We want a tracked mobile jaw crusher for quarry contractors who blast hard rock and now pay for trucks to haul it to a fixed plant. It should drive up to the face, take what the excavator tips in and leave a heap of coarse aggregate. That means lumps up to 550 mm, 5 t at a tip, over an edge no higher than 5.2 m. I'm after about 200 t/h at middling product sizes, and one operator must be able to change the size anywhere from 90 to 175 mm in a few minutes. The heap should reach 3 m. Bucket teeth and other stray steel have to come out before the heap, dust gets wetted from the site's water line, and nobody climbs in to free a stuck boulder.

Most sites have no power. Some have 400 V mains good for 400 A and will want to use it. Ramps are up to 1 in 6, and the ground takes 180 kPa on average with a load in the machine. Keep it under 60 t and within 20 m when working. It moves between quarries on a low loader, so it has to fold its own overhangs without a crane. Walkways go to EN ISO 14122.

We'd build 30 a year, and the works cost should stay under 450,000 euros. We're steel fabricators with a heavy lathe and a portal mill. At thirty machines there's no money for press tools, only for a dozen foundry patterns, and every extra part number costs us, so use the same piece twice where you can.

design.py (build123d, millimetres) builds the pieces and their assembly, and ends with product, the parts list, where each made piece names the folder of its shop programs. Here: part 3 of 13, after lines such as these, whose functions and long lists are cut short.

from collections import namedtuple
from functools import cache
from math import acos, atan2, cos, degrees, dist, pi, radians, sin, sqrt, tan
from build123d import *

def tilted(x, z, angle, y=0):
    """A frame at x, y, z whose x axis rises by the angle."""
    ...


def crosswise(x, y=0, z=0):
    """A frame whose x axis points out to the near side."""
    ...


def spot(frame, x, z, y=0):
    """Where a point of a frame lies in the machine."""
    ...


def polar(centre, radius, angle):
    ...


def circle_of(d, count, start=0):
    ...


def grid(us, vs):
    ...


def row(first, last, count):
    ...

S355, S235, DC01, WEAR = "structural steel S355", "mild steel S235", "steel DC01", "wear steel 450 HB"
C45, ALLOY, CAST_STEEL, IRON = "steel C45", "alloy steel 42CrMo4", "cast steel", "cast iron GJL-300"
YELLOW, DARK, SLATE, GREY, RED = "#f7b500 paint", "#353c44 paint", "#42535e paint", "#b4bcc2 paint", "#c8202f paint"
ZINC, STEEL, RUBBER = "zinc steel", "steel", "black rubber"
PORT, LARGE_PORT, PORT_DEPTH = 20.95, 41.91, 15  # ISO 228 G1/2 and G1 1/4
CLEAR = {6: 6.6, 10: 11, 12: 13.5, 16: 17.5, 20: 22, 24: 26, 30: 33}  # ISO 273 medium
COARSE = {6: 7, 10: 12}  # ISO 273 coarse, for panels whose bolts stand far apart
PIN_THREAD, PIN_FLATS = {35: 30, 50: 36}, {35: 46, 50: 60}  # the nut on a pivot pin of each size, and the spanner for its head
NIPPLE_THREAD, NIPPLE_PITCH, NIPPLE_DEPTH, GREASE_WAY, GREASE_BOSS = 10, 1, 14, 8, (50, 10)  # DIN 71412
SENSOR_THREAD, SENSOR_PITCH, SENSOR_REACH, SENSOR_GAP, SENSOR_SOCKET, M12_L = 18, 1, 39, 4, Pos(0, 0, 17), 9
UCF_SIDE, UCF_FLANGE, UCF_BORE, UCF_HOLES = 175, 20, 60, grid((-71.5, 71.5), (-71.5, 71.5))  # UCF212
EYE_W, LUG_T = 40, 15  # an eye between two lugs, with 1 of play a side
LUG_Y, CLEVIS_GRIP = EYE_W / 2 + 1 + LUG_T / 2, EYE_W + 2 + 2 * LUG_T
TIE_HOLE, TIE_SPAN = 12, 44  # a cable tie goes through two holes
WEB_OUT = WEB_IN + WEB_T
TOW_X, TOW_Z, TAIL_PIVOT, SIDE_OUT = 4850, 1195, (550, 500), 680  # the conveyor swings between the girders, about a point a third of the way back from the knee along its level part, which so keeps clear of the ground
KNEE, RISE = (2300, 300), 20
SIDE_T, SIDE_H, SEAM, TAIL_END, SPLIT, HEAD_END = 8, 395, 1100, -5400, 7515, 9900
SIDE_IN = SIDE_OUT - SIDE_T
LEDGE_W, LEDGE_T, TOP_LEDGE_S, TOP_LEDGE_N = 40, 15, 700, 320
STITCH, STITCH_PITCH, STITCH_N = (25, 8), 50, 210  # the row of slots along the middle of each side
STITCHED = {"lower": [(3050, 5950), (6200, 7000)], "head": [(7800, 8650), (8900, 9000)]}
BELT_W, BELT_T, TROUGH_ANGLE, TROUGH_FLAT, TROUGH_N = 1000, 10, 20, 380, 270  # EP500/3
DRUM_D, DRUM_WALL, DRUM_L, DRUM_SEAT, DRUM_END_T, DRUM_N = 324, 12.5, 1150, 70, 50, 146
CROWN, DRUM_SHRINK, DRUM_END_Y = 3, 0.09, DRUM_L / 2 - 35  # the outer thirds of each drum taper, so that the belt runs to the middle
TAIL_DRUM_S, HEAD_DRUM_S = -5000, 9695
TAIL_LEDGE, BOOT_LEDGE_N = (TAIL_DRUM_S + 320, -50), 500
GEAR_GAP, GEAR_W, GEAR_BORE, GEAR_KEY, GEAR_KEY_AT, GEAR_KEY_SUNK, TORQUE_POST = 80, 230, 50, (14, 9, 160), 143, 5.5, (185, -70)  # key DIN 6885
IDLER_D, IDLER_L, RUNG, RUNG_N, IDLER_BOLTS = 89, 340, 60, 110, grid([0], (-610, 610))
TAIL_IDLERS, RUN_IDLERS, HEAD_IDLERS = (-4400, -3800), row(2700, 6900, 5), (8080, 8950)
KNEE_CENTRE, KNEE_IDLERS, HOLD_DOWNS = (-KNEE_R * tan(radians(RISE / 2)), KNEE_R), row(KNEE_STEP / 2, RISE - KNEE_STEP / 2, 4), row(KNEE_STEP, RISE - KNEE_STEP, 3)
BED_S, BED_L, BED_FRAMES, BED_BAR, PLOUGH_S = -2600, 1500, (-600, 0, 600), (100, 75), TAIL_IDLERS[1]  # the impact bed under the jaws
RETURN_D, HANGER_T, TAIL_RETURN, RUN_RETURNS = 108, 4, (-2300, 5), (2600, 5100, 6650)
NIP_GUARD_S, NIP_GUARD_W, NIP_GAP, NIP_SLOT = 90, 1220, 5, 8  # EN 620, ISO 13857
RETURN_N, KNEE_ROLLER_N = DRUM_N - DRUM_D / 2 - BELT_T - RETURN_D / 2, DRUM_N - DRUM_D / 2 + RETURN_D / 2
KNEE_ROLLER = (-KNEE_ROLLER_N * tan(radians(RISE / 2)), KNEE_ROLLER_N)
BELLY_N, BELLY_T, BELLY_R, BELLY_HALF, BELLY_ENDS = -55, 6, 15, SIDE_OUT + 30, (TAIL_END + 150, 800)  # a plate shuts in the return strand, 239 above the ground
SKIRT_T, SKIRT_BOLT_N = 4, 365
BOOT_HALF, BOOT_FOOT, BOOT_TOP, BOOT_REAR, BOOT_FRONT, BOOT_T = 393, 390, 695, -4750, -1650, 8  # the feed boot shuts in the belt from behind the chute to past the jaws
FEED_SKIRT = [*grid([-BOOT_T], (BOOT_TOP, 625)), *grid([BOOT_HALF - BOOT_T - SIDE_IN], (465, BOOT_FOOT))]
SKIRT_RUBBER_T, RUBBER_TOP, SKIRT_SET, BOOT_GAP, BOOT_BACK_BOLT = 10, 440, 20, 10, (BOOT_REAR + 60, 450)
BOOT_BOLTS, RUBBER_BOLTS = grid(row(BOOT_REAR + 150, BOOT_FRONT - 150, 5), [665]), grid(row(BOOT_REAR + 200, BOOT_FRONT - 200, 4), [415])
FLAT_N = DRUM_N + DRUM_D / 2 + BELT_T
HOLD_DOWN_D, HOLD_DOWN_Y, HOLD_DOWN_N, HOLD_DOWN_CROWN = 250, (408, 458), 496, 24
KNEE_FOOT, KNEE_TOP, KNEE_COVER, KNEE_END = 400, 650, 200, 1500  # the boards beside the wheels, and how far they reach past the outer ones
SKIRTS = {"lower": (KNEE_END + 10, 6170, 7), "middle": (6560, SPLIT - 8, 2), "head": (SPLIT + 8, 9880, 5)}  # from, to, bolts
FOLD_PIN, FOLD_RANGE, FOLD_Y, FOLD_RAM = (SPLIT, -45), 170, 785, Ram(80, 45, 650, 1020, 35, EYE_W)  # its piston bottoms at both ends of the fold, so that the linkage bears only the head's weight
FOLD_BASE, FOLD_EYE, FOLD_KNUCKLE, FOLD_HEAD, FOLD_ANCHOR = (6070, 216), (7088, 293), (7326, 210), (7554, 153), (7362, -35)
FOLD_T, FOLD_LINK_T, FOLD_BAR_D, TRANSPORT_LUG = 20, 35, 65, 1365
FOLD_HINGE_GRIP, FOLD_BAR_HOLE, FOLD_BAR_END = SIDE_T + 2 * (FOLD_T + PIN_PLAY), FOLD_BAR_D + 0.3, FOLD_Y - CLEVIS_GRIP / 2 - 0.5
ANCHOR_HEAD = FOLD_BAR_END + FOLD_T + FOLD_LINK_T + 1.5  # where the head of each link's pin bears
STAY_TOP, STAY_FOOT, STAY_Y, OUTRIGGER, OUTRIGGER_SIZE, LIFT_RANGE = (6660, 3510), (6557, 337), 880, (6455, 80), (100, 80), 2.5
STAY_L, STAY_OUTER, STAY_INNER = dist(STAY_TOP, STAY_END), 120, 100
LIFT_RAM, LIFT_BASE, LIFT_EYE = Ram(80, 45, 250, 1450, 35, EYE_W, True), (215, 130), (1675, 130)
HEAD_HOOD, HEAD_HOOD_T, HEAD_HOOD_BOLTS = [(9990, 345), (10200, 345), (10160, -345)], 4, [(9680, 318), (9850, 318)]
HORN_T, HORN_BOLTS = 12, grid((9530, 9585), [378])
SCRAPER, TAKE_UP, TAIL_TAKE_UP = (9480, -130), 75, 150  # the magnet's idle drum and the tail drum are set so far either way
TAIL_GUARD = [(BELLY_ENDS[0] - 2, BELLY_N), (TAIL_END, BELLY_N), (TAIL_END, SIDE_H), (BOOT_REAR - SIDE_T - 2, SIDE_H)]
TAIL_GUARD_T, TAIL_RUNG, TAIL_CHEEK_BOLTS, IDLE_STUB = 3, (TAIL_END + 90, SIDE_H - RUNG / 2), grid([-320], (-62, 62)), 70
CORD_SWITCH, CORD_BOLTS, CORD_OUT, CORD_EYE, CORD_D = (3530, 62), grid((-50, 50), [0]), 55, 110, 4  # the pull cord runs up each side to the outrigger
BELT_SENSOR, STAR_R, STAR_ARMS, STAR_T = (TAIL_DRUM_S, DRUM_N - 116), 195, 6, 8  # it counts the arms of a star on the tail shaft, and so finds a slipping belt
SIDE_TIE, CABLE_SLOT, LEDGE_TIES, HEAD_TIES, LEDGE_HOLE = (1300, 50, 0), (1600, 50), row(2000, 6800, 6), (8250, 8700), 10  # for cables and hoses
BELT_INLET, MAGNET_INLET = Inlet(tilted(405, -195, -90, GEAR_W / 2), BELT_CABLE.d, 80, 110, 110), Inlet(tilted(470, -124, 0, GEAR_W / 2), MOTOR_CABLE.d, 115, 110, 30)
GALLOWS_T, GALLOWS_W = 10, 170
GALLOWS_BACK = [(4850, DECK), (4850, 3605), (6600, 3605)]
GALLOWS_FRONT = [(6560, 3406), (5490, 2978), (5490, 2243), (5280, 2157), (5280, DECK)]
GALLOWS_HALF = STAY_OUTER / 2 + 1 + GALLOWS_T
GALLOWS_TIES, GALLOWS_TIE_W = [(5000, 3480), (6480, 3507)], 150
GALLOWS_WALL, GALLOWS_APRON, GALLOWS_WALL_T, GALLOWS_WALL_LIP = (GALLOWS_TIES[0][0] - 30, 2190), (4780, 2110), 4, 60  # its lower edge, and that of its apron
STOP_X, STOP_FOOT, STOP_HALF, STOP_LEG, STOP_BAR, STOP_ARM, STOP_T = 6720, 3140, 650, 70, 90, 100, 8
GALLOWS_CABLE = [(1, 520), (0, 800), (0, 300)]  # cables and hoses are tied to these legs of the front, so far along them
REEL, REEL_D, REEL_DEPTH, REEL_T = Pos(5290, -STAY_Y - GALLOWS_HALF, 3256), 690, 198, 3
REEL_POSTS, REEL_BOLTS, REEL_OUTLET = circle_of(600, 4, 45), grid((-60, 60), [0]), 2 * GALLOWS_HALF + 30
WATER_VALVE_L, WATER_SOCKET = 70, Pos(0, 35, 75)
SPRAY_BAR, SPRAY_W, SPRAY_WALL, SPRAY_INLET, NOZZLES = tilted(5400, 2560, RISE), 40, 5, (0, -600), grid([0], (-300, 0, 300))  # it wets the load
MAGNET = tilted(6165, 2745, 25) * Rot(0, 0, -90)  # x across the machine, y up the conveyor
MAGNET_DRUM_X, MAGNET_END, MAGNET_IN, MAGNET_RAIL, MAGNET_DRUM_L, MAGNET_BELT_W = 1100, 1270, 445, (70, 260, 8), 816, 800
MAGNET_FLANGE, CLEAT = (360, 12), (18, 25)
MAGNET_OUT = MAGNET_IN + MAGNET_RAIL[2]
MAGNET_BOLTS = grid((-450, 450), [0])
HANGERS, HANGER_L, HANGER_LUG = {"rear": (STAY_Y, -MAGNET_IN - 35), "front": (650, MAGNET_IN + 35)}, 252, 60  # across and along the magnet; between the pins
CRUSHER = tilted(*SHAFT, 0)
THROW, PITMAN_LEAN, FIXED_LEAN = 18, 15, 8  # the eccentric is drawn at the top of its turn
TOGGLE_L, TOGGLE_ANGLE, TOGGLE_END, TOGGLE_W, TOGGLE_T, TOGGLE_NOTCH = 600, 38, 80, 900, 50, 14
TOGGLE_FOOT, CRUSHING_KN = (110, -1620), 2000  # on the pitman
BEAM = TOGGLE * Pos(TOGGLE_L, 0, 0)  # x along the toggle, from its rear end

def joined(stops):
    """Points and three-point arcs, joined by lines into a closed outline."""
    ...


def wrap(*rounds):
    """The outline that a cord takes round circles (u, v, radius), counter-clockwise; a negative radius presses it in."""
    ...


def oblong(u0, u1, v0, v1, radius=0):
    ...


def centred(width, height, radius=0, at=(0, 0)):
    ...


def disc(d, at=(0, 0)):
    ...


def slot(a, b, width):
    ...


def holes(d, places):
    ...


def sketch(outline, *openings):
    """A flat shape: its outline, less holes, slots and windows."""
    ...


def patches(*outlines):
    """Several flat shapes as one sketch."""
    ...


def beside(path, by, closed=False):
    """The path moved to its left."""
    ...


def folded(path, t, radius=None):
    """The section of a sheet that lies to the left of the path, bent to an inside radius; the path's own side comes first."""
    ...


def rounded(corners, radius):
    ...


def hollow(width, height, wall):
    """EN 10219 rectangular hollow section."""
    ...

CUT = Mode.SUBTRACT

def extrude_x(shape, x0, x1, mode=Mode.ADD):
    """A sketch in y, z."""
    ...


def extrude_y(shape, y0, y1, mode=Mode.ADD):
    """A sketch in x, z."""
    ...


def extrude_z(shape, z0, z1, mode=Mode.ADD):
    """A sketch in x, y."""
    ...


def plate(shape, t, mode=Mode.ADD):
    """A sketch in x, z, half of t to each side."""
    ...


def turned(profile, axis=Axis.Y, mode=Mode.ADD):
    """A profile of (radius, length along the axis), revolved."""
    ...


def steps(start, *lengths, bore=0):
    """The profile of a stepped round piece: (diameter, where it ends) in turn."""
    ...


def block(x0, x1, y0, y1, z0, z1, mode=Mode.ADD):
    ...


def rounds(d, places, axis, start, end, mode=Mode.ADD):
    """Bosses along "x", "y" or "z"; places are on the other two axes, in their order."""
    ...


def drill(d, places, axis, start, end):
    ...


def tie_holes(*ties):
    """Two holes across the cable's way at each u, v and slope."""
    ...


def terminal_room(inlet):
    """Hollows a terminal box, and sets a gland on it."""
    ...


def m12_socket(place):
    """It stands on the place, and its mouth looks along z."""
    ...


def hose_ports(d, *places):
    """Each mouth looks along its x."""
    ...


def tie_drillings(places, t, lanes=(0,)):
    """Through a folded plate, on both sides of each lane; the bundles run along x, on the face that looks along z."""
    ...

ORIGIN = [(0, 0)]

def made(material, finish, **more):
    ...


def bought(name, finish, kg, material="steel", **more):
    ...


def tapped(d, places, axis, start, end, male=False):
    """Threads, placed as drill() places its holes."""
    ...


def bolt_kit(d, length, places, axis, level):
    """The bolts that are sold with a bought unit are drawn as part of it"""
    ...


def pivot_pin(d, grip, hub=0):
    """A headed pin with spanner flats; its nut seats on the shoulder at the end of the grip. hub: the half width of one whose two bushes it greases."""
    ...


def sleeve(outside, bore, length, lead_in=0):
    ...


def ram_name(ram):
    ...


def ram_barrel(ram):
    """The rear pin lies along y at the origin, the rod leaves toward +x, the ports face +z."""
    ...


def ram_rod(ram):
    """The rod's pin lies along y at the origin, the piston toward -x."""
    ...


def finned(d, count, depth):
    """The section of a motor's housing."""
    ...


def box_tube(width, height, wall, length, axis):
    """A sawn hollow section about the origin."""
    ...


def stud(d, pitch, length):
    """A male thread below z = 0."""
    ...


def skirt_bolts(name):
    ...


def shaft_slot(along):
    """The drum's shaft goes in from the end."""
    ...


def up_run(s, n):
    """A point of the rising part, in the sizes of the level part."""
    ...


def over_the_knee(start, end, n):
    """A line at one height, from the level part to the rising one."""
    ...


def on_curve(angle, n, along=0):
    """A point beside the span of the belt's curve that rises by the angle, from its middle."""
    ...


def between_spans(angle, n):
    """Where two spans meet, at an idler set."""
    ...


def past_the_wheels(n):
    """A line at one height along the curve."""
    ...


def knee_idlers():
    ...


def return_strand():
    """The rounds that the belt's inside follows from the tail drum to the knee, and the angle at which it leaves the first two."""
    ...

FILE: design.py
@made(S355, DARK)
def make_tail_side():
    # It is the wall of the feed boot too: the skirt's bolts slide in its upright slots.
    _, knee, nose = over_the_knee(*BELLY_ENDS, BELLY_N)
    outline = [(*TAIL_GUARD[1], 2 * TAIL_GUARD_T), (*knee, BELLY_R), nose, up_run(BELLY_ENDS[1] + 150, 0), up_run(SEAM, 0), up_run(SEAM, SIDE_H), up_run(KNEE_END, SIDE_H),
               *past_the_wheels(KNEE_TOP)[:0:-1], (BOOT_FRONT, BOOT_TOP), (BOOT_REAR - SIDE_T, BOOT_TOP, 10), (BOOT_REAR - SIDE_T, SIDE_H), (*TAIL_GUARD[2], 2 * TAIL_GUARD_T)]
    with BuildPart() as piece:
        plate(sketch(outline, shaft_slot(TAIL_DRUM_S + TAIL_TAKE_UP), disc(50, (TAIL_PIVOT[0] - KNEE[0], TAIL_PIVOT[1] - KNEE[1])), *holes(CLEAR[12], (KNEE_ROLLER, TAIL_RETURN)),
                     disc(SENSOR_THREAD, BELT_SENSOR), disc(CLEAR[16], BOOT_BACK_BOLT), *[slot((s, n - SKIRT_SET), (s, n), CLEAR[16]) for s, n in BOOT_BOLTS],
                     *holes(10, [(TAIL_DRUM_S + s, DRUM_N + n) for s, n in TAIL_CHEEK_BOLTS])), SIDE_T)
    return piece.part


@made(S355, DARK)
def make_belly_plate():
    # The lower flange of the level part, and its skid. Fines drop through the slots, and the return roller comes out through the window
    half_axle, half_roll = SIDE_IN, DRUM_L / 2 + 10
    window = [(20, -half_axle, 5), (20, -half_roll), (65, -half_roll, 10), (65, half_roll, 10), (20, half_roll), (20, half_axle, 5)]
    drains = [slot((TAIL_RETURN[0] + side * s - 200, y), (TAIL_RETURN[0] + side * s + 200, y), 20) for s, y in grid(row(500, 1700, 3), row(-600, 600, 7)) for side in (-1, 1)]
    with BuildPart() as piece:
        plate(sketch(folded(over_the_knee(*BELLY_ENDS, BELLY_N - BELLY_T), BELLY_T, BELLY_R)), 2 * BELLY_HALF)
        extrude_z(patches([(TAIL_RETURN[0] + side * s, side * y, *radius) for side in (1, -1) for s, y, *radius in window], *drains), BELLY_N - BELLY_T, BELLY_N, CUT)
    return piece.part


@made(S235, YELLOW)
def make_tail_guard():
    # It is pushed over the sides' ends, and shuts in the tail drum from the belly plate to the boot
    with BuildPart() as piece:
        plate(sketch(folded(TAIL_GUARD, TAIL_GUARD_T)), 2 * SIDE_OUT)
        drill(CLEAR[12], [(TAIL_RUNG[0], y) for _, y in IDLER_BOLTS], "z", SIDE_H, SIDE_H + TAIL_GUARD_T)
    return piece.part


@made(S235, YELLOW)
def make_tail_cheek():
    # It stands on the take-up frame, and covers the bearing and the shaft's slot at every setting. Only the screw stays outside
    rear, front, face, frame, half, relief = -UCF_SIDE / 2 - TAIL_TAKE_UP - 4.5, UCF_SIDE / 2 + TAIL_TAKE_UP + 12.5, IDLE_STUB + 4, 44, 95, 3 * TAIL_GUARD_T
    with BuildPart() as piece:
        extrude_z(sketch(folded([(TAIL_END - TAIL_DRUM_S, 0), (rear, 0), (rear, face), (front, face), (front, frame)], TAIL_GUARD_T)), relief - half, half - relief)
        extrude_x(sketch(folded([(frame, half), (face, half), (face, -half), (frame, -half)], TAIL_GUARD_T)), rear + relief, front - relief)
        drill(CLEAR[10], TAIL_CHEEK_BOLTS, "y", 0, TAIL_GUARD_T)
    return piece.part


def stitches(section):
    return [centred(*STITCH, at=(s, STITCH_N)) for first, last in STITCHED[section] for s in range(first, last + 1, STITCH_PITCH)]


def outrigger_hole():
    return centred(*[size + 0.4 for size in OUTRIGGER_SIZE], 16, OUTRIGGER)


def transport_lug(s):
    """Corners on a side's lower edge; the folded head is strapped up by these lugs."""
    return [(s - 50, 0, 10), (s - 50, -150, 20), (s + 50, -150, 20), (s + 50, 0, 10)]


@made(S355, YELLOW)
def make_conveyor_side():
    with BuildPart() as piece:
        plate(sketch([(SEAM, 0), *transport_lug(SPLIT - TRANSPORT_LUG), (SPLIT - 5, 0), (SPLIT - 5, 400), (SPLIT, 405), (SPLIT, 500), (SPLIT - 70, 500, 40), (SPLIT - 130, SIDE_H), (SEAM, SIDE_H)],
                     disc(FOLD_BAR_HOLE, FOLD_BASE), outrigger_hole(), disc(32, (SPLIT - TRANSPORT_LUG, -100)), *holes(10, skirt_bolts("lower") + skirt_bolts("middle")), *tie_holes(SIDE_TIE), centred(200, 36, 16, CABLE_SLOT),
                     disc(24, CORD_SWITCH), *holes(CLEAR[10], [(CORD_SWITCH[0] + s, CORD_SWITCH[1]) for s, _ in CORD_BOLTS]), *stitches("lower")), SIDE_T)
    return piece.part


@made(S355, YELLOW)
def make_head_side():
    seat = FOLD_BAR_HOLE / 2
    end, high, low = FOLD_HEAD[0] + seat, FOLD_HEAD[1] + seat, FOLD_HEAD[1] - seat
    with BuildPart() as piece:
        plate(sketch([(SPLIT + 5, high), (end, high, FOLD_BAR_D / 2), (end, low, FOLD_BAR_D / 2), (SPLIT + 5, low), (SPLIT + 5, 0), *transport_lug(SPLIT + TRANSPORT_LUG), (HEAD_END, 0), (HEAD_END, SIDE_H), (SPLIT + 130, SIDE_H), (SPLIT + 70, 500, 40), (SPLIT, 500), (SPLIT, 405), (SPLIT + 5, 400)],
                     disc(32, (SPLIT + TRANSPORT_LUG, -100)), centred(150, 120, 10, (8765, 185)), shaft_slot(HEAD_DRUM_S), disc(CLEAR[20], (HEAD_DRUM_S - TORQUE_POST[0], DRUM_N + TORQUE_POST[1])),
                     *holes(CLEAR[16], [(HEAD_DRUM_S + u, DRUM_N + v) for u, v in UCF_HOLES]), *holes(10, skirt_bolts("head") + HORN_BOLTS), *holes(12, HEAD_HOOD_BOLTS), *stitches("head")), SIDE_T)
    return piece.part


def ledge(start, end, ties=()):
    with BuildPart() as piece:
        extrude_z(sketch(oblong(start, end, -LEDGE_W / 2, LEDGE_W / 2), *holes(LEDGE_HOLE, grid(ties, [0]))), 0, LEDGE_T)
    return piece.part


@made(S355, YELLOW)
def make_tail_ledge():
    # A second pair keeps the upper edges of the rising sides from buckling
    return ledge(*TAIL_LEDGE)


@made(S355, YELLOW)
def make_conveyor_ledge():
    return ledge(50, SPLIT - 220, LEDGE_TIES)


@made(S355, YELLOW)
def make_head_ledge():
    return ledge(SPLIT + 305, HEAD_DRUM_S - 230, HEAD_TIES)


@made(S355, YELLOW)
def make_conveyor_rung():
    with BuildPart() as piece:
        extrude_y(hollow(RUNG, RUNG, 6), -SIDE_IN, SIDE_IN)
        drill(12, IDLER_BOLTS, "z", 0, RUNG)
    return piece.part


def on_wing(along, below):
    """A point across the belt, from where its trough begins to rise."""
    return polar(polar((TROUGH_FLAT / 2, TROUGH_N), along, TROUGH_ANGLE), below, TROUGH_ANGLE - 90)


def rung_threads(places, level):
    """Of the bolts that hold a unit's foot on a rung at that height."""
    return tapped(12, places, "z", level + RUNG / 2 + 8, level + RUNG / 2 - 17, True)


@bought("three-roll troughing idler set, 89 rolls, 20 degrees, for a 1000 belt, with its two bolts M12x25", "#b0302a paint", 24, threads=rung_threads(IDLER_BOLTS, RUNG_N))
def make_idler_set():
    foot, axle, (y0, z0) = RUNG_N + RUNG / 2, IDLER_D / 2, on_wing(0, IDLER_D / 2)
    half = [(630, foot), (630, foot + 8), (585, foot + 8), on_wing(390, axle + 20), on_wing(390, axle - 14), on_wing(380, axle - 14), on_wing(380, axle + 20), (575, foot + 8),
            (235, foot + 8), on_wing(20, axle + 20), on_wing(20, axle - 14), (180, TROUGH_N - 30), (180, foot + 8)]
    with BuildPart() as piece:
        extrude_x(sketch(half + [(-y, z) for y, z in half[::-1]]), -25, 25)
        turned(steps(-185, (20, -IDLER_L / 2), (IDLER_D, IDLER_L / 2), (20, 185)), Axis((0, 0, TROUGH_N - axle), (0, 1, 0)))
        for side in (-1, 1):
            with Locations(Pos(0, side * y0, z0) * Rot(side * (TROUGH_ANGLE - 90), 0, 0) * Pos(0, 0, 200)):
                Cylinder(IDLER_D / 2, IDLER_L)
                Cylinder(10, IDLER_L + 30)
        bolt_kit(12, 25, IDLER_BOLTS, "z", foot + 8)
    return piece.part


@bought("impact bed 1500 long, 20 degrees, for a 1000 belt: nine rubber bars faced with UHMW-PE, with its six bolts M12x25", DARK, 175, threads=rung_threads(grid(BED_FRAMES, (-610, 610)), RUNG_N))
def make_impact_bed():
    foot, (wide, high) = RUNG_N + RUNG / 2, BED_BAR
    half = [(560, foot), on_wing(345, high - 1), on_wing(0, high - 1), (TROUGH_FLAT / 2, TROUGH_N - high + 1)]
    wing_bars = [[on_wing(along + u, v) for u, v, _ in oblong(0, wide, 0, high)] for along in row(15, 235, 3)]
    with BuildPart() as piece:
        for x in BED_FRAMES:
            block(x - 25, x + 25, -630, 630, foot, foot + 8)
            extrude_x(sketch(half + [(-y, z) for y, z in half[::-1]]), x - 8, x + 8)
            bolt_kit(12, 25, [(x, y) for _, y in IDLER_BOLTS], "z", foot + 8)
        for bar in (*[centred(wide, high, at=(y, TROUGH_N - high / 2)) for y in (-125, 0, 125)], *wing_bars, *[[(-y, z) for y, z in bar] for bar in wing_bars]):
            extrude_x(sketch(bar), -BED_L / 2, BED_L / 2)
    return piece.part


@bought("belt deflection wheel 250 x 50 with a crowned rubber tyre, on sealed bearings, 3 kN, stud axle M16", RUBBER, 6, threads=tapped(16, ORIGIN, "y", BOOT_HALF, BOOT_HALF - SIDE_T - 4, True))
def make_hold_down_wheel():
    # The empty belt lifts each with 0.3 kN at its running tension, and with 0.9 kN at the drive's full pull.
    inner, outer = HOLD_DOWN_Y
    with BuildPart() as piece:
        turned(steps(BOOT_HALF - SIDE_T - 4, (16, BOOT_HALF), (50, inner), (HOLD_DOWN_D, outer)))
        fillet(piece.edges().filter_by(GeomType.CIRCLE).group_by(SortBy.RADIUS)[-1], HOLD_DOWN_CROWN)
        extrude_y(sketch(circle_of(27.7, 6)), outer, outer + 15)
    return piece.part


@bought("V plough for the return strand of a 1000 belt, floating PU blade on two weld-on hangers", DARK, 12)
def make_belt_plough():
    # It sweeps stones off the belt's inside before the tail drum
    vee, (((drum, radius), _, _), (leaves, _)) = [(-250, -540), (250, 0), (-250, 540)], return_strand()
    s, n = polar(drum, radius, leaves)
    belt = n + (PLOUGH_S - s) * tan(radians(leaves - 270))
    with BuildPart() as piece:
        extrude(tilted(0, belt, leaves - 270) * sketch(beside(vee, -12) + beside(vee, 12)[::-1]), amount=45, dir=(0, 0, 1))
        for y in (-270, 270):
            block(-20, 20, y - 30, y + 30, belt + 25, RUNG_N - RUNG / 2)
    return piece.part


@bought("return roller 108 x 4, 1344 between frames, tapped M12", ZINC, 20, threads=[thread for side in (-1, 1) for thread in tapped(12, ORIGIN, "y", side * SIDE_IN, side * (SIDE_IN - 24))])
def make_return_roller():
    with BuildPart() as piece:
        turned(steps(-SIDE_IN, (30, -DRUM_L / 2), (RETURN_D, DRUM_L / 2), (30, SIDE_IN)))
        for side in (-1, 1):
            drill(12, ORIGIN, "y", side * SIDE_IN, side * (SIDE_IN - 24))
    return piece.part


@made(S355, DARK)
def make_hose_guard():
    with BuildPart() as piece:
        plate(sketch(oblong(3850, 5020, -65, 0)), SIDE_T)
    return piece.part


@made(S355, DARK)
def make_return_hanger():
    # It passes under its roller, and catches it if a bolt is lost. Its slotted front is folded up to the belt, and guards the in-running nip.
    half, foot, belt, relief = SIDE_IN + HANGER_T, RETURN_N - RETURN_D / 2 - NIP_GAP - HANGER_T, RETURN_N + RETURN_D / 2, 4 * HANGER_T
    with BuildPart() as piece:
        extrude_x(sketch(folded([(-half, 0), (-half, foot), (half, foot), (half, 0)], HANGER_T, 2 * HANGER_T)), -60, NIP_GUARD_S - relief)
        plate(sketch(folded([(-60, foot), (NIP_GUARD_S, foot), (NIP_GUARD_S, belt - NIP_GAP)], HANGER_T, 2 * HANGER_T)), NIP_GUARD_W)
        extrude_x(patches(*[slot((y, foot + 32), (y, belt - 25), NIP_SLOT) for y in row(-560, 560, 29)]), NIP_GUARD_S - HANGER_T, NIP_GUARD_S, CUT)
        drill(CLEAR[12], [(0, RETURN_N)], "y", -half, half)
    return piece.part


def skirt(name, path, taper=0):
    """It laps inside the conveyor's side; +y is outward."""
    start, end, _ = SKIRTS[name]
    half = (end - start) / 2
    with BuildPart() as piece:
        extrude_x(sketch(folded(path, SKIRT_T)), -half, half)
        drill(COARSE[10], [(s - start - half, n) for s, n in skirt_bolts(name)], "y", -SKIRT_T, 0)
        for side in (-1, 1) if taper else ():
            with Locations(Pos(0, *path[1]) * Rot(degrees(atan2(path[2][1] - path[1][1], path[2][0] - path[1][0])), 0, 0)):
                add(taper_cut(side * half, side * (half - taper), dist(*path[1:])), mode=CUT)
    return piece.part


def taper_cut(end, top_end, width):
    with BuildPart() as corner:
        extrude_z(sketch([(end, 30), (end, width), (top_end, width)]), -10, 10)
    return corner.part


WIND_SKIRT = [(0, SKIRT_BOLT_N - 25), (0, SIDE_H + 5), (-100, 580)]


@made(WEAR, YELLOW)
def make_feed_skirt():
    # The boot's wear plate. As its rubber wears it is let down on its bolts, which are reached through the girder's inspection openings; both draw out over the tail drum.
    half, mid, lip = (BOOT_FRONT - BOOT_REAR) / 2 - 1, (BOOT_FRONT + BOOT_REAR) / 2, FEED_SKIRT[-1][0]
    with BuildPart() as piece:
        extrude_x(sketch(folded(FEED_SKIRT, BOOT_T, 25)), -half, half)
        drill(16, [(s - mid, n) for s, n in BOOT_BOLTS], "y", -BOOT_T, 0)
        drill(10, [(s - mid, n) for s, n in RUBBER_BOLTS], "y", lip, lip + BOOT_T)
    return piece.part


@made(S355, YELLOW)
def make_knee_flange():
    # It stiffens the side's upper edge over the knee, carries the board and covers the wheels.
    with BuildPart() as piece:
        plate(sketch(folded(past_the_wheels(KNEE_TOP - SIDE_T), SIDE_T, 18)), SIDE_IN - BOOT_HALF)
    return piece.part


@made(S355, YELLOW)
def make_knee_board():
    # It carries the wheels, and keeps rolling lumps from them. The load has settled in the trough here, and needs no rubber.
    with BuildPart() as piece:
        plate(sketch([(BOOT_FRONT, KNEE_FOOT), between_spans(KNEE_IDLERS[0], KNEE_FOOT), *past_the_wheels(KNEE_FOOT)[1:], *past_the_wheels(KNEE_TOP)[::-1], (BOOT_FRONT, FEED_SKIRT[2][1])],
                     *holes(16, [on_curve(angle, HOLD_DOWN_N) for angle in HOLD_DOWNS])), SIDE_T)
    return piece.part


def belt_face(y, s=0):
    """The height of the belt's face in its trough, or where it flattens toward the tail drum."""
    troughed = TROUGH_N + BELT_T + max(0, (abs(y) + 3 - TROUGH_FLAT / 2) * tan(radians(TROUGH_ANGLE)))
    return FLAT_N + (troughed - FLAT_N) * min(1, (s - TAIL_DRUM_S) / (TAIL_IDLERS[0] - 20 - TAIL_DRUM_S))


@bought("skirting rubber 10 thick, 60 Shore A, with a steel strip 50 x 6 vulcanised into its upper edge, trimmed to the belt", RUBBER, 9.5, "rubber")
def make_skirt_rubber():
    # It closes the gap between the feed boot and the belt
    y = BOOT_HALF + SKIRT_RUBBER_T
    with BuildPart() as piece:
        plate(sketch([(BOOT_REAR, belt_face(y, BOOT_REAR)), *grid((TAIL_IDLERS[0] - 20, BOOT_FRONT), [belt_face(y)]), *grid((BOOT_FRONT, BOOT_REAR), [RUBBER_TOP])], *holes(CLEAR[10], RUBBER_BOLTS)), SKIRT_RUBBER_T)
    return piece.part


@made(S235, YELLOW)
def make_boot_back():
    # Its ears are bolted to the sides, and it lies against the skirts' ends. The belt runs in under it, so nothing is drawn into the gap.
    back, ear, edge = BOOT_REAR - SIDE_T, BOOT_BACK_BOLT[0] + 30, SIDE_IN - 3 * SIDE_T
    half = [*[(y, round(belt_face(y, BOOT_REAR)) + BOOT_GAP) for y in (TROUGH_FLAT / 2, BELT_W / 2)], (edge, SIDE_H - 30), (edge, BOOT_TOP)]
    with BuildPart() as piece:
        extrude_x(sketch(half + [(-y, n) for y, n in half[::-1]]), back, BOOT_REAR)
        extrude_z(sketch(folded([(ear, SIDE_IN), (back, SIDE_IN), (back, -SIDE_IN), (ear, -SIDE_IN)], SIDE_T)), SIDE_H, 570)
        drill(16, [BOOT_BACK_BOLT], "y", -SIDE_IN, SIDE_IN)
    return piece.part

@made(S235, YELLOW)
def make_lower_skirt():
    return skirt("lower", WIND_SKIRT, 320)


@made(S235, YELLOW)
def make_middle_skirt():
    return skirt("middle", WIND_SKIRT)


@made(S235, YELLOW)
def make_head_skirt():
    return skirt("head", WIND_SKIRT)


def crown(length):
    """The outside of a drum, as (radius, length along the axis)."""
    return [(DRUM_D / 2 - CROWN, -length / 2), (DRUM_D / 2, -length / 6), (DRUM_D / 2, length / 6), (DRUM_D / 2 - CROWN, length / 2)]


def crowned_shell(length):
    with BuildPart() as piece:
        turned(crown(length) + grid([DRUM_D / 2 - DRUM_WALL], (length / 2, -length / 2)))
    return piece.part


@made(S235, RUBBER)
def make_drum_shell():
    return crowned_shell(DRUM_L)


@made(S355, DARK)
def make_drum_end():
    # Shrunk on, so that no weld lies on the bending shaft; each grips 5 kN m.
    return sleeve(DRUM_D - 2 * DRUM_WALL - 0.4, DRUM_SEAT - DRUM_SHRINK, DRUM_END_T, 1.5)


def drum_shaft(frame, driven):
    """frame: from the middle to the face that the bearing is bolted to. The gear motor goes on the +y end."""
    seat, stub = frame - 20, frame + (GEAR_GAP if driven else IDLE_STUB)
    with BuildPart() as piece:
        turned(steps(-stub, (UCF_BORE - 0.02, -seat), (DRUM_SEAT, seat), (UCF_BORE - 0.02, stub), *([(GEAR_BORE - 0.02, stub + GEAR_W - 2)] if driven else [])))
        chamfer([circles.sort_by(SortBy.RADIUS)[-1] for circles in piece.edges().filter_by(GeomType.CIRCLE).group_by(Axis.Y)], 1.5)
        fillet([circle for circle in piece.edges().filter_by(GeomType.CIRCLE) if abs(abs(circle.arc_center.Y) - seat) < 0.1 and circle.radius < UCF_BORE / 2], 2.5)
        if driven:
            width, _, length = GEAR_KEY
            extrude_z(sketch(slot(*[(0, stub + GEAR_KEY_AT + side * (length - width) / 2) for side in (-1, 1)], width)), GEAR_BORE / 2 - GEAR_KEY_SUNK, GEAR_BORE, CUT)
            drill(16, ORIGIN, "y", stub + GEAR_W - 38, stub + GEAR_W)
    return piece.part


@made(S355, STEEL)
def make_tail_shaft():
    return drum_shaft(SIDE_OUT, False)


@made(S235, DARK)
def make_speed_star():
    # Its arms pass the belt's speed sensor
    with BuildPart() as piece:
        arms = [polar((0, 0), radius, 360 * (k + part) / STAR_ARMS) for k in range(STAR_ARMS) for radius, part in ((70, -0.25), (STAR_R, -0.2), (STAR_R, 0.2), (70, 0.25))]
        extrude_y(sketch(rounded(arms, 5), disc(DRUM_SEAT + 0.4)), 0, STAR_T)
    return piece.part


@bought("pull-cord stop switch with reset knob, tension spring and eye, 2 NC, IP67, plug M12", GREY, 1.1, "aluminium", threads=tapped(10, CORD_BOLTS, "y", 0, 16))
def make_pull_cord_switch():
    # The cord's tension holds its contacts shut: a pull or a broken cord stops the plant.
    with BuildPart() as piece:
        extrude_y(sketch(centred(150, 84, 16)), 0, 70)
        chamfer(piece.edges().group_by(Axis.Y)[-1], 4)
        turned(steps(70, (22, 78), (40, 90)))
        turned(steps(75, (22, 88), (7, CORD_EYE - 8)), Axis((0, CORD_OUT, 0), (1, 0, 0)))
        extrude_z(sketch(*[disc(d, (CORD_EYE, CORD_OUT)) for d in (24, 12)]), -4, 4)
        drill(10, CORD_BOLTS, "y", 0, 16)
        m12_socket(Rot(90, 0, 0))
    return piece.part


@made(S355, STEEL)
def make_head_shaft():
    return drum_shaft(SIDE_OUT, True)


@bought("parallel key DIN 6885 A 14 x 9 x 160", STEEL, 0.155)
def make_drum_key():
    width, height, length = GEAR_KEY
    with BuildPart() as piece:
        extrude_z(sketch(slot((0, (width - length) / 2), (0, (length - width) / 2), width)), -GEAR_KEY_SUNK, height - GEAR_KEY_SUNK)
    return piece.part


def gear_motor(height, motor_d, length, inlet):
    """Shaft mounted: the hollow shaft lies along y, the motor toward +x."""
    axis = Axis((0, GEAR_W / 2, 0), (1, 0, 0))
    with BuildPart() as piece:
        extrude_y(sketch(oblong(-130, 235, -height / 2, height / 2, 35)), 0, GEAR_W - 10)
        extrude_y(sketch(oblong(-105, 210, 25 - height / 2, height / 2 - 25, 20), disc(150)), GEAR_W - 20, GEAR_W, CUT)
        extrude_y(patches(*[[(x + u, z + v) for u, v in circle_of(18.5, 6)] for x, z in grid((-80, 90, 185), (50 - height / 2, height / 2 - 50))]), GEAR_W - 20, GEAR_W - 13)  # the cover's screws
        turned([(0, 235), (80, 235), (80, 270), (0.45 * motor_d, 270), (0.45 * motor_d, 300), (0, 300)], axis)
        extrude_x(sketch([(y + GEAR_W / 2, z) for y, z in finned(motor_d, 18, 20)]), 300, length - 110)
        turned([(0, length - 110), (motor_d / 2, length - 110), (motor_d / 2, length, 30), (0, length)], axis)
        block(340, 470, GEAR_W / 2 - 65, GEAR_W / 2 + 65, -motor_d / 2 - 45, 0)  # terminal box
        terminal_room(inlet)
        drill(75.2, ORIGIN, "y", 0, GEAR_W)
        drill(20, [TORQUE_POST], "y", 0, 50)
    return piece.part


def hollow_shaft():
    with BuildPart() as piece:
        extrude_y(sketch(disc(75), disc(GEAR_BORE), oblong(-GEAR_KEY[0] / 2, GEAR_KEY[0] / 2, 0, GEAR_BORE / 2 + 3.8)), 0, GEAR_W)
        turned(steps(GEAR_W, (70, GEAR_W + 8), bore=CLEAR[16]))  # the disc that the shaft's end bolt bears on
    return piece.part


@bought("bevel gear motor 15 kW, 400 V, 92 rpm, hollow shaft 50 with fixing disc, backstop", YELLOW, 185, "cast iron", threads=tapped(20, [TORQUE_POST], "y", 0, 50))
def make_belt_gear_motor():
    return gear_motor(300, 300, 720, BELT_INLET)


@bought("bevel gear motor 15 kW, 400 V, 92 rpm, hollow shaft 50 with fixing disc, backstop", STEEL, 4.3)
def make_belt_gear_shaft():
    return hollow_shaft()


@made(S355, YELLOW)
def make_torque_post():
    with BuildPart() as piece:
        turned(steps(0, (50, GEAR_GAP), bore=CLEAR[20]))
    return piece.part


def belt_section(frame, along, troughed):
    wing = (BELT_W - TROUGH_FLAT) / 2
    half = [on_wing(0, 0), on_wing(wing, 0)] if troughed else [(TROUGH_FLAT / 2, DRUM_N + DRUM_D / 2), (BELT_W / 2, DRUM_N + DRUM_D / 2)]
    under = [(-y, n) for y, n in half[::-1]] + half
    return Face(Wire.make_polygon([spot(frame, along, n, y) for y, n in under + beside(under, BELT_T)[::-1]]))


@bought("conveyor belt EP500/3, 1000 wide, spliced endless", RUBBER, 360, "rubber", flexible=True)
def make_main_belt():
    level, rising = tilted(0, 0, 0), tilted(0, 0, RISE)
    (tail, roller, knee), (up, down) = return_strand()
    turns = [(*tail, 90, up), (*roller, up, down), (*knee, down, 270 + RISE), (up_run(HEAD_DRUM_S, DRUM_N), DRUM_D / 2, RISE - 90, RISE + 90)]
    inside, outside = [[[Vector(*polar(at, radius + t, angle)) for angle in row(on, off, 3)] for at, radius, on, off in turns] for t in (0, BELT_T)]
    troughs = [(level, TAIL_IDLERS[0] - 20), (level, BED_S + BED_L / 2), *grid(knee_idlers(), [0]), (rising, RUN_IDLERS[0] - 20), (rising, HEAD_IDLERS[-1] + 20)]
    with BuildPart() as piece:
        plate(sketch(joined(outside + [arc[::-1] for arc in inside[::-1]])), BELT_W)
        loft([belt_section(level, TAIL_DRUM_S, False), *[belt_section(*trough, True) for trough in troughs], belt_section(rising, HEAD_DRUM_S, False)], ruled=True)
    return piece.part


@made(S355, YELLOW)
def make_fold_cheek():
    with BuildPart() as piece:
        plate(sketch(wrap((7050, -70, 0), (*FOLD_ANCHOR, 80), (*FOLD_PIN, 58), (SPLIT - 15, 100, 0), (7050, 100, 0)), disc(FOLD_BAR_HOLE, FOLD_ANCHOR), disc(35, FOLD_PIN)), FOLD_T)
    return piece.part


@made(S355, YELLOW)
def make_head_cheek():
    with BuildPart() as piece:
        plate(sketch(wrap((*FOLD_PIN, 44), (SPLIT + 125, 0, 0), (SPLIT + 285, 150, 0), (SPLIT + 285, 300, 0), (SPLIT + 5, 300, 0)), disc(35, FOLD_PIN), disc(FOLD_BAR_HOLE, FOLD_HEAD)), FOLD_T)
    return piece.part


@made(S355, YELLOW)
def make_fold_bar():
    # It runs through both sides, and takes the bending of the two pins that are screwed into its ends
    shoulder = FOLD_BAR_END + CLEVIS_GRIP + 1 - 2 * GALLOWS_HALF
    with BuildPart() as piece:
        rounds(FOLD_BAR_D, ORIGIN, "y", -FOLD_BAR_END, FOLD_BAR_END)
        for side in (-1, 1):
            drill(35, ORIGIN, "y", side * shoulder, side * FOLD_BAR_END)
            drill(PIN_THREAD[35], ORIGIN, "y", side * (shoulder - 45), side * shoulder)
    return piece.part


@made(S355, YELLOW)
def make_fold_link_boss():
    with BuildPart() as piece:
        turned(steps(ANCHOR_HEAD - 2 * GALLOWS_HALF - SIDE_OUT - FOLD_T, (FOLD_BAR_D, FOLD_BAR_END - SIDE_OUT), bore=35))
    return piece.part


@made(S355, GREY)
def make_fold_lever():
    with BuildPart() as piece:
        plate(sketch(wrap((*FOLD_EYE, 42), (*FOLD_KNUCKLE, 65), (*FOLD_HEAD, 42), (FOLD_KNUCKLE[0] + 10, FOLD_KNUCKLE[1] + 30, 60)), *holes(35, [FOLD_EYE, FOLD_KNUCKLE, FOLD_HEAD])), LUG_T)
    return piece.part


@made(S355, GREY)
def make_lever_spacer():
    return sleeve(60, 35, EYE_W + 2)


@made(S355, GREY)
def make_fold_link():
    eyes = grid((0, dist(FOLD_ANCHOR, FOLD_KNUCKLE)), [0])
    with BuildPart() as piece:
        plate(sketch(slot(*eyes, 80), *holes(35, eyes)), FOLD_LINK_T)
    return piece.part


@made(ALLOY, ZINC)
def make_tail_pivot_pin():
    return pivot_pin(50, WEB_OUT - SIDE_IN)


@made(ALLOY, ZINC)
def make_fold_hinge_pin():
    return pivot_pin(35, FOLD_HINGE_GRIP)


@bought(ram_name(FOLD_RAM), GREY, 20)
def make_fold_barrel():
    return ram_barrel(FOLD_RAM._replace(eye_w=CLEVIS_GRIP))


@bought(ram_name(FOLD_RAM), "chrome", 13)
def make_fold_rod():
    return ram_rod(FOLD_RAM)


@made(S355, YELLOW)
def make_stay_outrigger():
    with BuildPart() as piece:
        plate(hollow(*OUTRIGGER_SIZE, 8), 2 * STAY_Y + CLEVIS_GRIP)
        drill(2 * CORD_D, grid((-SIDE_OUT - CORD_OUT, SIDE_OUT + CORD_OUT), [CORD_SWITCH[1] - OUTRIGGER[1]]), "x", -50, 50)  # the pull cords are made fast here
    return piece.part


@made(S355, YELLOW)
def make_stay_bracket():
    with BuildPart() as piece:
        plate(sketch(wrap((*STAY_FOOT, 65), (OUTRIGGER[0] - 25, OUTRIGGER[1] + 35, 45), (OUTRIGGER[0] - 45, OUTRIGGER[1] - 45, 30), (OUTRIGGER[0] + 40, OUTRIGGER[1] - 55, 30)),
                     disc(35, STAY_FOOT), outrigger_hole()), LUG_T)
    return piece.part


@made(S355, SLATE)
def make_outer_stay():
    with BuildPart() as piece:
        extrude_x(hollow(STAY_OUTER, STAY_OUTER, 8), -60, 1580)
        drill(35, ORIGIN, "y", -STAY_OUTER, STAY_OUTER)
    return piece.part


@made(S355, GREY)
def make_inner_stay():
    with BuildPart() as piece:
        extrude_x(hollow(STAY_INNER, STAY_INNER, 8), STAY_L - 1600, STAY_L - 100)
    return piece.part


@made(S355, GREY)
def make_stay_eye():
    with BuildPart() as piece:
        plate(sketch(wrap((0, 0, 45), (-100, STAY_INNER / 2, 0), (-100, -STAY_INNER / 2, 0)), disc(35)), EYE_W)
    return piece.part


def stay_lug(tube, rake):
    base = tube / 2 - LIFT_BASE[1]
    with BuildPart() as piece:
        plate(sketch(wrap((0, 0, 42), (-55 - rake, base, 0), (55 - rake, base, 0)), disc(35)), LUG_T)
    return piece.part


@made(S355, SLATE)
def make_outer_stay_lug():
    return stay_lug(STAY_OUTER, 0)


@made(S355, GREY)
def make_inner_stay_lug():
    return stay_lug(STAY_INNER, 25)


@made(S355, SLATE)
def make_lift_saddle():
    with BuildPart() as piece:
        extrude_x(sketch(wrap((0, 0, 62), *[(y, STAY_OUTER / 2 - LIFT_BASE[1], 0) for y in (-40, 40)]), disc(LIFT_RAM.bore + 15.3)), 0, LUG_T)
    return piece.part


@made(ALLOY, ZINC)
def make_long_pin():
    return pivot_pin(35, 2 * GALLOWS_HALF)


@bought(ram_name(LIFT_RAM), GREY, 27)
def make_lift_barrel():
    return ram_barrel(LIFT_RAM)


@bought(ram_name(LIFT_RAM), "chrome", 19)
def make_lift_rod():
    return ram_rod(LIFT_RAM)


@made(S235, DARK)
def make_head_hood_side():
    with BuildPart() as piece:
        plate(sketch([(9620, 345), (*HEAD_HOOD[1], 1.5 * HEAD_HOOD_T), HEAD_HOOD[2], (9660, -325), (9680, 30), (9800, 30, 20), (9800, 260, 20), (9620, 260)], *holes(CLEAR[12], HEAD_HOOD_BOLTS)), HEAD_HOOD_T)
    return piece.part


@made(S235, DARK)
def make_head_hood_front():
    with BuildPart() as piece:
        plate(sketch(folded(HEAD_HOOD, HEAD_HOOD_T)), 2 * (SIDE_OUT + HEAD_HOOD_T))
    return piece.part


@made(S235, GREY)
def make_hood_clamp_bar():
    with BuildPart() as piece:
        plate(sketch(oblong(9620, 10090, 293, 343, 8), *holes(CLEAR[12], HEAD_HOOD_BOLTS)), 8)
    return piece.part


@made(S355, GREY)
def make_belt_keeper():
    # The slack belt lies against these horns when the head is folded. Two bolts set each for welding.
    with BuildPart() as piece:
        plate(sketch([(9490, 360), (9930, 360, 60), (9985, 480, 100), (9950, 600, 100), (9790, 830), (9745, 845), (9770, 770), (9890, 540, 60), (9880, 430, 30), (9490, 430)], *holes(CLEAR[10], HORN_BOLTS)), HORN_T)
    return piece.part


@made(S355, DARK)
def make_scraper_arm():
    with BuildPart() as piece:
        plate(sketch(wrap((*SCRAPER, 50), (SCRAPER[0] + 60, 0, 0), (SCRAPER[0] - 200, 0, 0), (SCRAPER[0] - 180, SCRAPER[1] - 10, 30))), SIDE_T)
    return piece.part


@bought("belt cleaner for a 1000 belt: PU blade on a preloaded rubber torsion cushion that follows 20 mm of wear, with its two bolts M12x25", RUBBER, 9, threads=rung_threads(IDLER_BOLTS, 0))
def make_scraper_blade():
    foot = RUNG / 2
    with BuildPart() as piece:
        block(-25, 25, -630, 630, foot, foot + 8)
        plate(sketch(oblong(-20, 20, foot + 4, foot + 44, 6)), BELT_W)
        plate(sketch(oblong(-10, 10, foot + 40, DRUM_N - DRUM_D / 2 - BELT_T - SCRAPER[1])), BELT_W)
        bolt_kit(12, 25, IDLER_BOLTS, "z", foot + 8)
    return piece.part


# ---- Gallows, hose reel and magnet
def gallows_ties():
    """On the outside of the gallows' front, with x the way that cables and hoses run."""
    return [aimed(HOME, GALLOWS_FRONT[leg], *GALLOWS_FRONT[leg:leg + 2]) * Pos(along, 0, GALLOWS_T) * Rot(0, 0, 180) for leg, along in GALLOWS_CABLE]


@made(S355, SLATE)
def make_gallows_side():
    vents = [slot((x, 3460 + 12 * k), (x + 90, 3330 + 22 * k), 14) for k, x in enumerate(row(5700, 5850, 4))]
    reel = holes(12, [(REEL.position.X + u, REEL.position.Z + v) for u, v in REEL_BOLTS]) + [disc(24, (REEL.position.X, REEL.position.Z))]
    back, front = [folded(path, GALLOWS_T, 25)[:len(path)] for path in (GALLOWS_BACK, GALLOWS_FRONT)]
    with BuildPart() as piece:
        plate(sketch([*back, (STAY_TOP[0] + 65, 3570, 50), (STAY_TOP[0] + 65, 3460, 50), *front], disc(35, STAY_TOP), *vents, *reel), GALLOWS_T)
    return piece.part


@made(S355, SLATE)
def make_gallows_back():
    with BuildPart() as piece:
        plate(sketch(folded(GALLOWS_BACK, GALLOWS_T, 25)), GALLOWS_W)
    return piece.part


@made(S355, SLATE)
def make_gallows_front():
    with BuildPart() as piece:
        plate(sketch(folded(GALLOWS_FRONT, GALLOWS_T, 25)), GALLOWS_W)
        tie_drillings(gallows_ties(), GALLOWS_T, (-TIE_SPAN / 2, TIE_SPAN / 2))
    return piece.part


@made(S355, SLATE)
def make_gallows_tie():
    return box_tube(GALLOWS_TIE_W, GALLOWS_TIE_W, 8, 2 * (STAY_Y - GALLOWS_HALF), "y")


@made(S235, YELLOW)
def make_reel_cover():
    vents = [slot(polar((0, 0), radius, start), polar((0, 0), radius + 12, start + 62), 9) for radius in row(70, 230, 6) for start in (85, 265)]
    with BuildPart() as piece:
        plate(sketch(rounded(circle_of(REEL_D, 12, 15), 8), *vents, *holes(CLEAR[16], REEL_POSTS)), REEL_T)
    return piece.part


@made(S235, DARK)
def make_reel_cover_rim():
    corners = circle_of(REEL_D, 12, 15)[:6]
    with BuildPart() as piece:
        plate(sketch(folded([(corners[0][0], 0), *corners, (corners[-1][0], 0)], REEL_T)), REEL_DEPTH - 20)
    return piece.part


@bought("spring hose reel, 20 m of 1/2 inch water hose, swivel outlet G1/2", DARK, 24, threads=tapped(PORT, ORIGIN, "y", -REEL_OUTLET, PORT_DEPTH - REEL_OUTLET, True))
def make_hose_reel():
    # Its hose is drawn out to the site's water, which leaves by the axle
    with BuildPart() as piece:
        turned(steps(-REEL_OUTLET, (PORT, 0), (200, 8), (80, 30), (520, 34), (400, 166), (520, 170)))
        drill(13, ORIGIN, "y", -REEL_OUTLET, 100)
        drill(CLEAR[12], REEL_BOLTS, "y", 0, 8)
        drill(34, REEL_BOLTS, "y", 8, 170)
    return piece.part


@bought("solenoid water valve G1/2 with strainer, normally shut, 10 bar, 24 V 8 W, plug M12", "brass", 0.6, "brass", threads=tapped(PORT, ORIGIN, "y", 0, PORT_DEPTH))
def make_water_valve():
    # It opens while the belt runs
    with BuildPart() as piece:
        extrude_y(sketch(circle_of(34.6, 6)), 0, WATER_VALVE_L)
        extrude_z(sketch(centred(44, 36, 8, (0, WATER_VALVE_L / 2))), -15, 30)
        rounds(36, [(0, WATER_VALVE_L / 2)], "z", 30, WATER_SOCKET.position.Z)  # coil
        m12_socket(WATER_SOCKET)
        hose_ports(PORT, crosswise(0), Pos(0, WATER_VALVE_L, 0) * Rot(0, 0, 90))
    return piece.part


@made("stainless steel 304", SLATE)
def make_spray_bar():
    # The gallows' sides close its ends
    with BuildPart() as piece:
        add(box_tube(SPRAY_W, SPRAY_W, SPRAY_WALL, 2 * (STAY_Y - GALLOWS_HALF), "y"))
        drill(NIPPLE_THREAD, NOZZLES, "z", -SPRAY_W / 2, 0)
        drill(8, [SPRAY_INLET], "z", 0, SPRAY_W / 2)
    return piece.part


@bought("flat fan spray nozzle M10x1, 110 degrees, 2 l/min at 3 bar", "brass", 0.02, "brass", threads=stud(NIPPLE_THREAD, NIPPLE_PITCH, 7))
def make_spray_nozzle():
    with BuildPart() as piece:
        turned(steps(-7, (NIPPLE_THREAD, 0), (11, 14), bore=1.6), Axis.Z)
        extrude_z(sketch(circle_of(16.2, 6), disc(1.6)), 0, 8)
        extrude_y(sketch([(0, 11), (1.5, 14), (-1.5, 14)]), -6, 6, CUT)
    return piece.part


@made(S355, YELLOW)
def make_magnet_rail():
    flange, height, t = MAGNET_RAIL
    with BuildPart() as piece:
        extrude_x(sketch(folded([(flange, height / 2), (0, height / 2), (0, -height / 2), (flange, -height / 2)], t, 18)), -MAGNET_END, MAGNET_END)
        for side in (-1, 1):
            extrude_y(sketch(slot(*grid((side * MAGNET_DRUM_X - TAKE_UP, side * MAGNET_DRUM_X + TAKE_UP), [0]), DRUM_SEAT + 6)), 0, t, CUT)
            drill(CLEAR[16], [(side * MAGNET_DRUM_X + u, v) for u, v in UCF_HOLES], "y", 0, t)
            drill(CLEAR[20], [(side * (MAGNET_DRUM_X - TORQUE_POST[0]), TORQUE_POST[1])], "y", 0, t)
        drill(CLEAR[20], MAGNET_BOLTS, "y", 0, t)
    return piece.part


@bought("ferrite suspension magnet 1200 x 890, 600 gauss at 200", DARK, 1100, threads=[thread for side in (-1, 1) for thread in tapped(20, MAGNET_BOLTS, "y", side * MAGNET_IN, side * (MAGNET_IN - 50))])
def make_magnet_block():
    with BuildPart() as piece:
        plate(sketch([(-600, -120), (-560, -155), (560, -155), (600, -120), (600, 110), (-600, 110)]), 2 * MAGNET_IN)
        for side in (-1, 1):
            drill(20, MAGNET_BOLTS, "y", side * MAGNET_IN, side * (MAGNET_IN - 50))
    return piece.part


@made(S235, DARK)
def make_magnet_drum_shell():
    return crowned_shell(MAGNET_DRUM_L)


@made(S235, GREY)
def make_magnet_drum_flange():
    # It closes the drum, and keeps the belt from walking down the slope.
    return sleeve(MAGNET_FLANGE[0], DRUM_SEAT + 0.4, MAGNET_FLANGE[1])


@made(S355, STEEL)
def make_magnet_idle_shaft():
    return drum_shaft(MAGNET_OUT, False)


@made(S355, STEEL)
def make_magnet_drive_shaft():
    return drum_shaft(MAGNET_OUT, True)


@bought("bevel gear motor 3 kW, 400 V, 86 rpm, hollow shaft 50 with fixing disc", YELLOW, 95, "cast iron", threads=tapped(20, [TORQUE_POST], "y", 0, 50))
def make_magnet_gear_motor():
    return gear_motor(250, 200, 600, MAGNET_INLET)


@bought("bevel gear motor 3 kW, 400 V, 86 rpm, hollow shaft 50 with fixing disc", STEEL, 4.3)
def make_magnet_gear_shaft():
    return hollow_shaft()


@bought("cleated separator belt, 800 wide, endless", "grey rubber", 60, "rubber", flexible=True)
def make_magnet_belt():
    centres, face = [(-MAGNET_DRUM_X, 0), (MAGNET_DRUM_X, 0)], DRUM_D / 2 + BELT_T
    with BuildPart() as piece:
        plate(sketch(slot(*centres, 2 * face), slot(*centres, DRUM_D)), MAGNET_BELT_W)
        with Locations(*[tilted(x, 0, turn) for x in row(-750, 750, 3) for turn in (-90, 90)], tilted(MAGNET_DRUM_X, 0, -35), tilted(-MAGNET_DRUM_X, 0, 145)):
            block(face - 5, face + CLEAT[1], 40 - MAGNET_BELT_W / 2, MAGNET_BELT_W / 2 - 40, -CLEAT[0] / 2, CLEAT[0] / 2)
    return piece.part


@made(S235, DARK)
def make_gallows_wall():
    # It shuts the landing off from the magnet and from stones that jump off the belt. Its apron reaches the landing's toe plate.
    (x, foot), top = GALLOWS_WALL, GALLOWS_TIES[0][1] - GALLOWS_TIE_W / 2
    with BuildPart() as piece:
        plate(sketch(folded([(x + GALLOWS_WALL_LIP, top), (x, top), (x, foot + 3 * GALLOWS_WALL_T)], GALLOWS_WALL_T)), 2 * (STAY_Y - GALLOWS_HALF))
        plate(sketch(folded([(x, foot + GALLOWS_WALL_LIP), (x, foot), GALLOWS_APRON], GALLOWS_WALL_T)), 2 * STAY_Y - GALLOWS_W - 10)
    return piece.part


@made(S355, DARK)
def make_magnet_stop():
    # For transport the magnet is drawn up against this frame.
    tie_x, tie_z = GALLOWS_TIES[1]
    back, top = tie_x + GALLOWS_TIE_W / 2, tie_z + STOP_ARM / 2
    with BuildPart() as piece:
        extrude_z(sketch(folded([(back, -STOP_HALF), (STOP_X, -STOP_HALF), (STOP_X, STOP_HALF), (back, STOP_HALF)], STOP_T)), STOP_FOOT, top)
        extrude_x(sketch(oblong(STOP_LEG - STOP_HALF, STOP_HALF - STOP_LEG, STOP_FOOT + STOP_BAR, top - STOP_LEG, 20)), STOP_X - STOP_T, STOP_X, CUT)
        plate(sketch(oblong(tie_x, STOP_X - STOP_LEG, STOP_FOOT - STOP_BAR, top - STOP_ARM, 20)), 2 * STOP_HALF, CUT)
    return piece.part


def hanger_pins(which):
    """The lower and upper pin of a magnet hanger, on the near side."""
    across, along = HANGERS[which]
    lower = spot(MAGNET, across, MAGNET_RAIL[1] / 2 + HANGER_LUG, along)
    return lower, lower + Vector(0, 0, HANGER_L)


def hung_under(face, which):
    """The place of a hanger's upper lug, under the x-y plane of a frame."""
    pin = Plane(face).to_local_coords(hanger_pins(which)[1])
    return face * Pos(pin.X, pin.Y, 0) * Rot(0, 180, 0)


def chain_link():
    with BuildPart() as link:
        plate(sketch(slot((0, -11), (0, 11), 44), slot((0, -11), (0, 11), 18)), 13)
    return link.part


@made(S355, YELLOW)
def make_magnet_lug():
    with BuildPart() as piece:
        plate(sketch(wrap((0, HANGER_LUG, 28), (-8, 0, 0), (35, 0, 0)), disc(20.5, (0, HANGER_LUG))), LUG_T)
    return piece.part


@bought("grade 80 chain sling 13 mm with two clevises and a shortening claw, 250 to 380 between pins, 5.3 t", ZINC, 3.2)
def make_hanger_chain():
    # It is shortened for the coarsest stone. Its three spare links let the magnet down to 420 over the belt, about 200 over the load
    with BuildPart() as piece:
        for pin, way in ((0, 1), (HANGER_L, -1)):
            plate(sketch(slot((0, pin), (0, pin + way * 35), 46)), LUG_T + 21)
            plate(sketch(centred(50, 68, at=(0, pin)), disc(20, (0, pin))), LUG_T + 1, CUT)
        for k, z in enumerate(row(72, HANGER_L - 72, 4)):
            with Locations(Pos(0, 0, z) * Rot(0, 0, 90 * (k + 1))):
                add(chain_link())
        block(0, 56, -10, 10, HANGER_L - 52, HANGER_L - 36)  # the claw
        for k, z in enumerate(row(HANGER_L - 66, HANGER_L - 152, 3)):
            with Locations(Pos(50, 0, z) * Rot(0, 0, 90 * (k + 1))):
                add(chain_link())
    return piece.part


# ---- Jaw crusher
def on_toggle(along, above):
    """A point of the pitman, from the toggle's front end."""
    return polar(polar(TOGGLE_FOOT, along, TOGGLE_ANGLE + PITMAN_LEAN), above, TOGGLE_ANGLE + PITMAN_LEAN + 90)


def on_wall(along, above):
    """A point of the crusher's wall, from the toggle's rear end."""
    at = spot(BEAM, along, above) - CRUSHER.position
    return (at.X, at.Z)
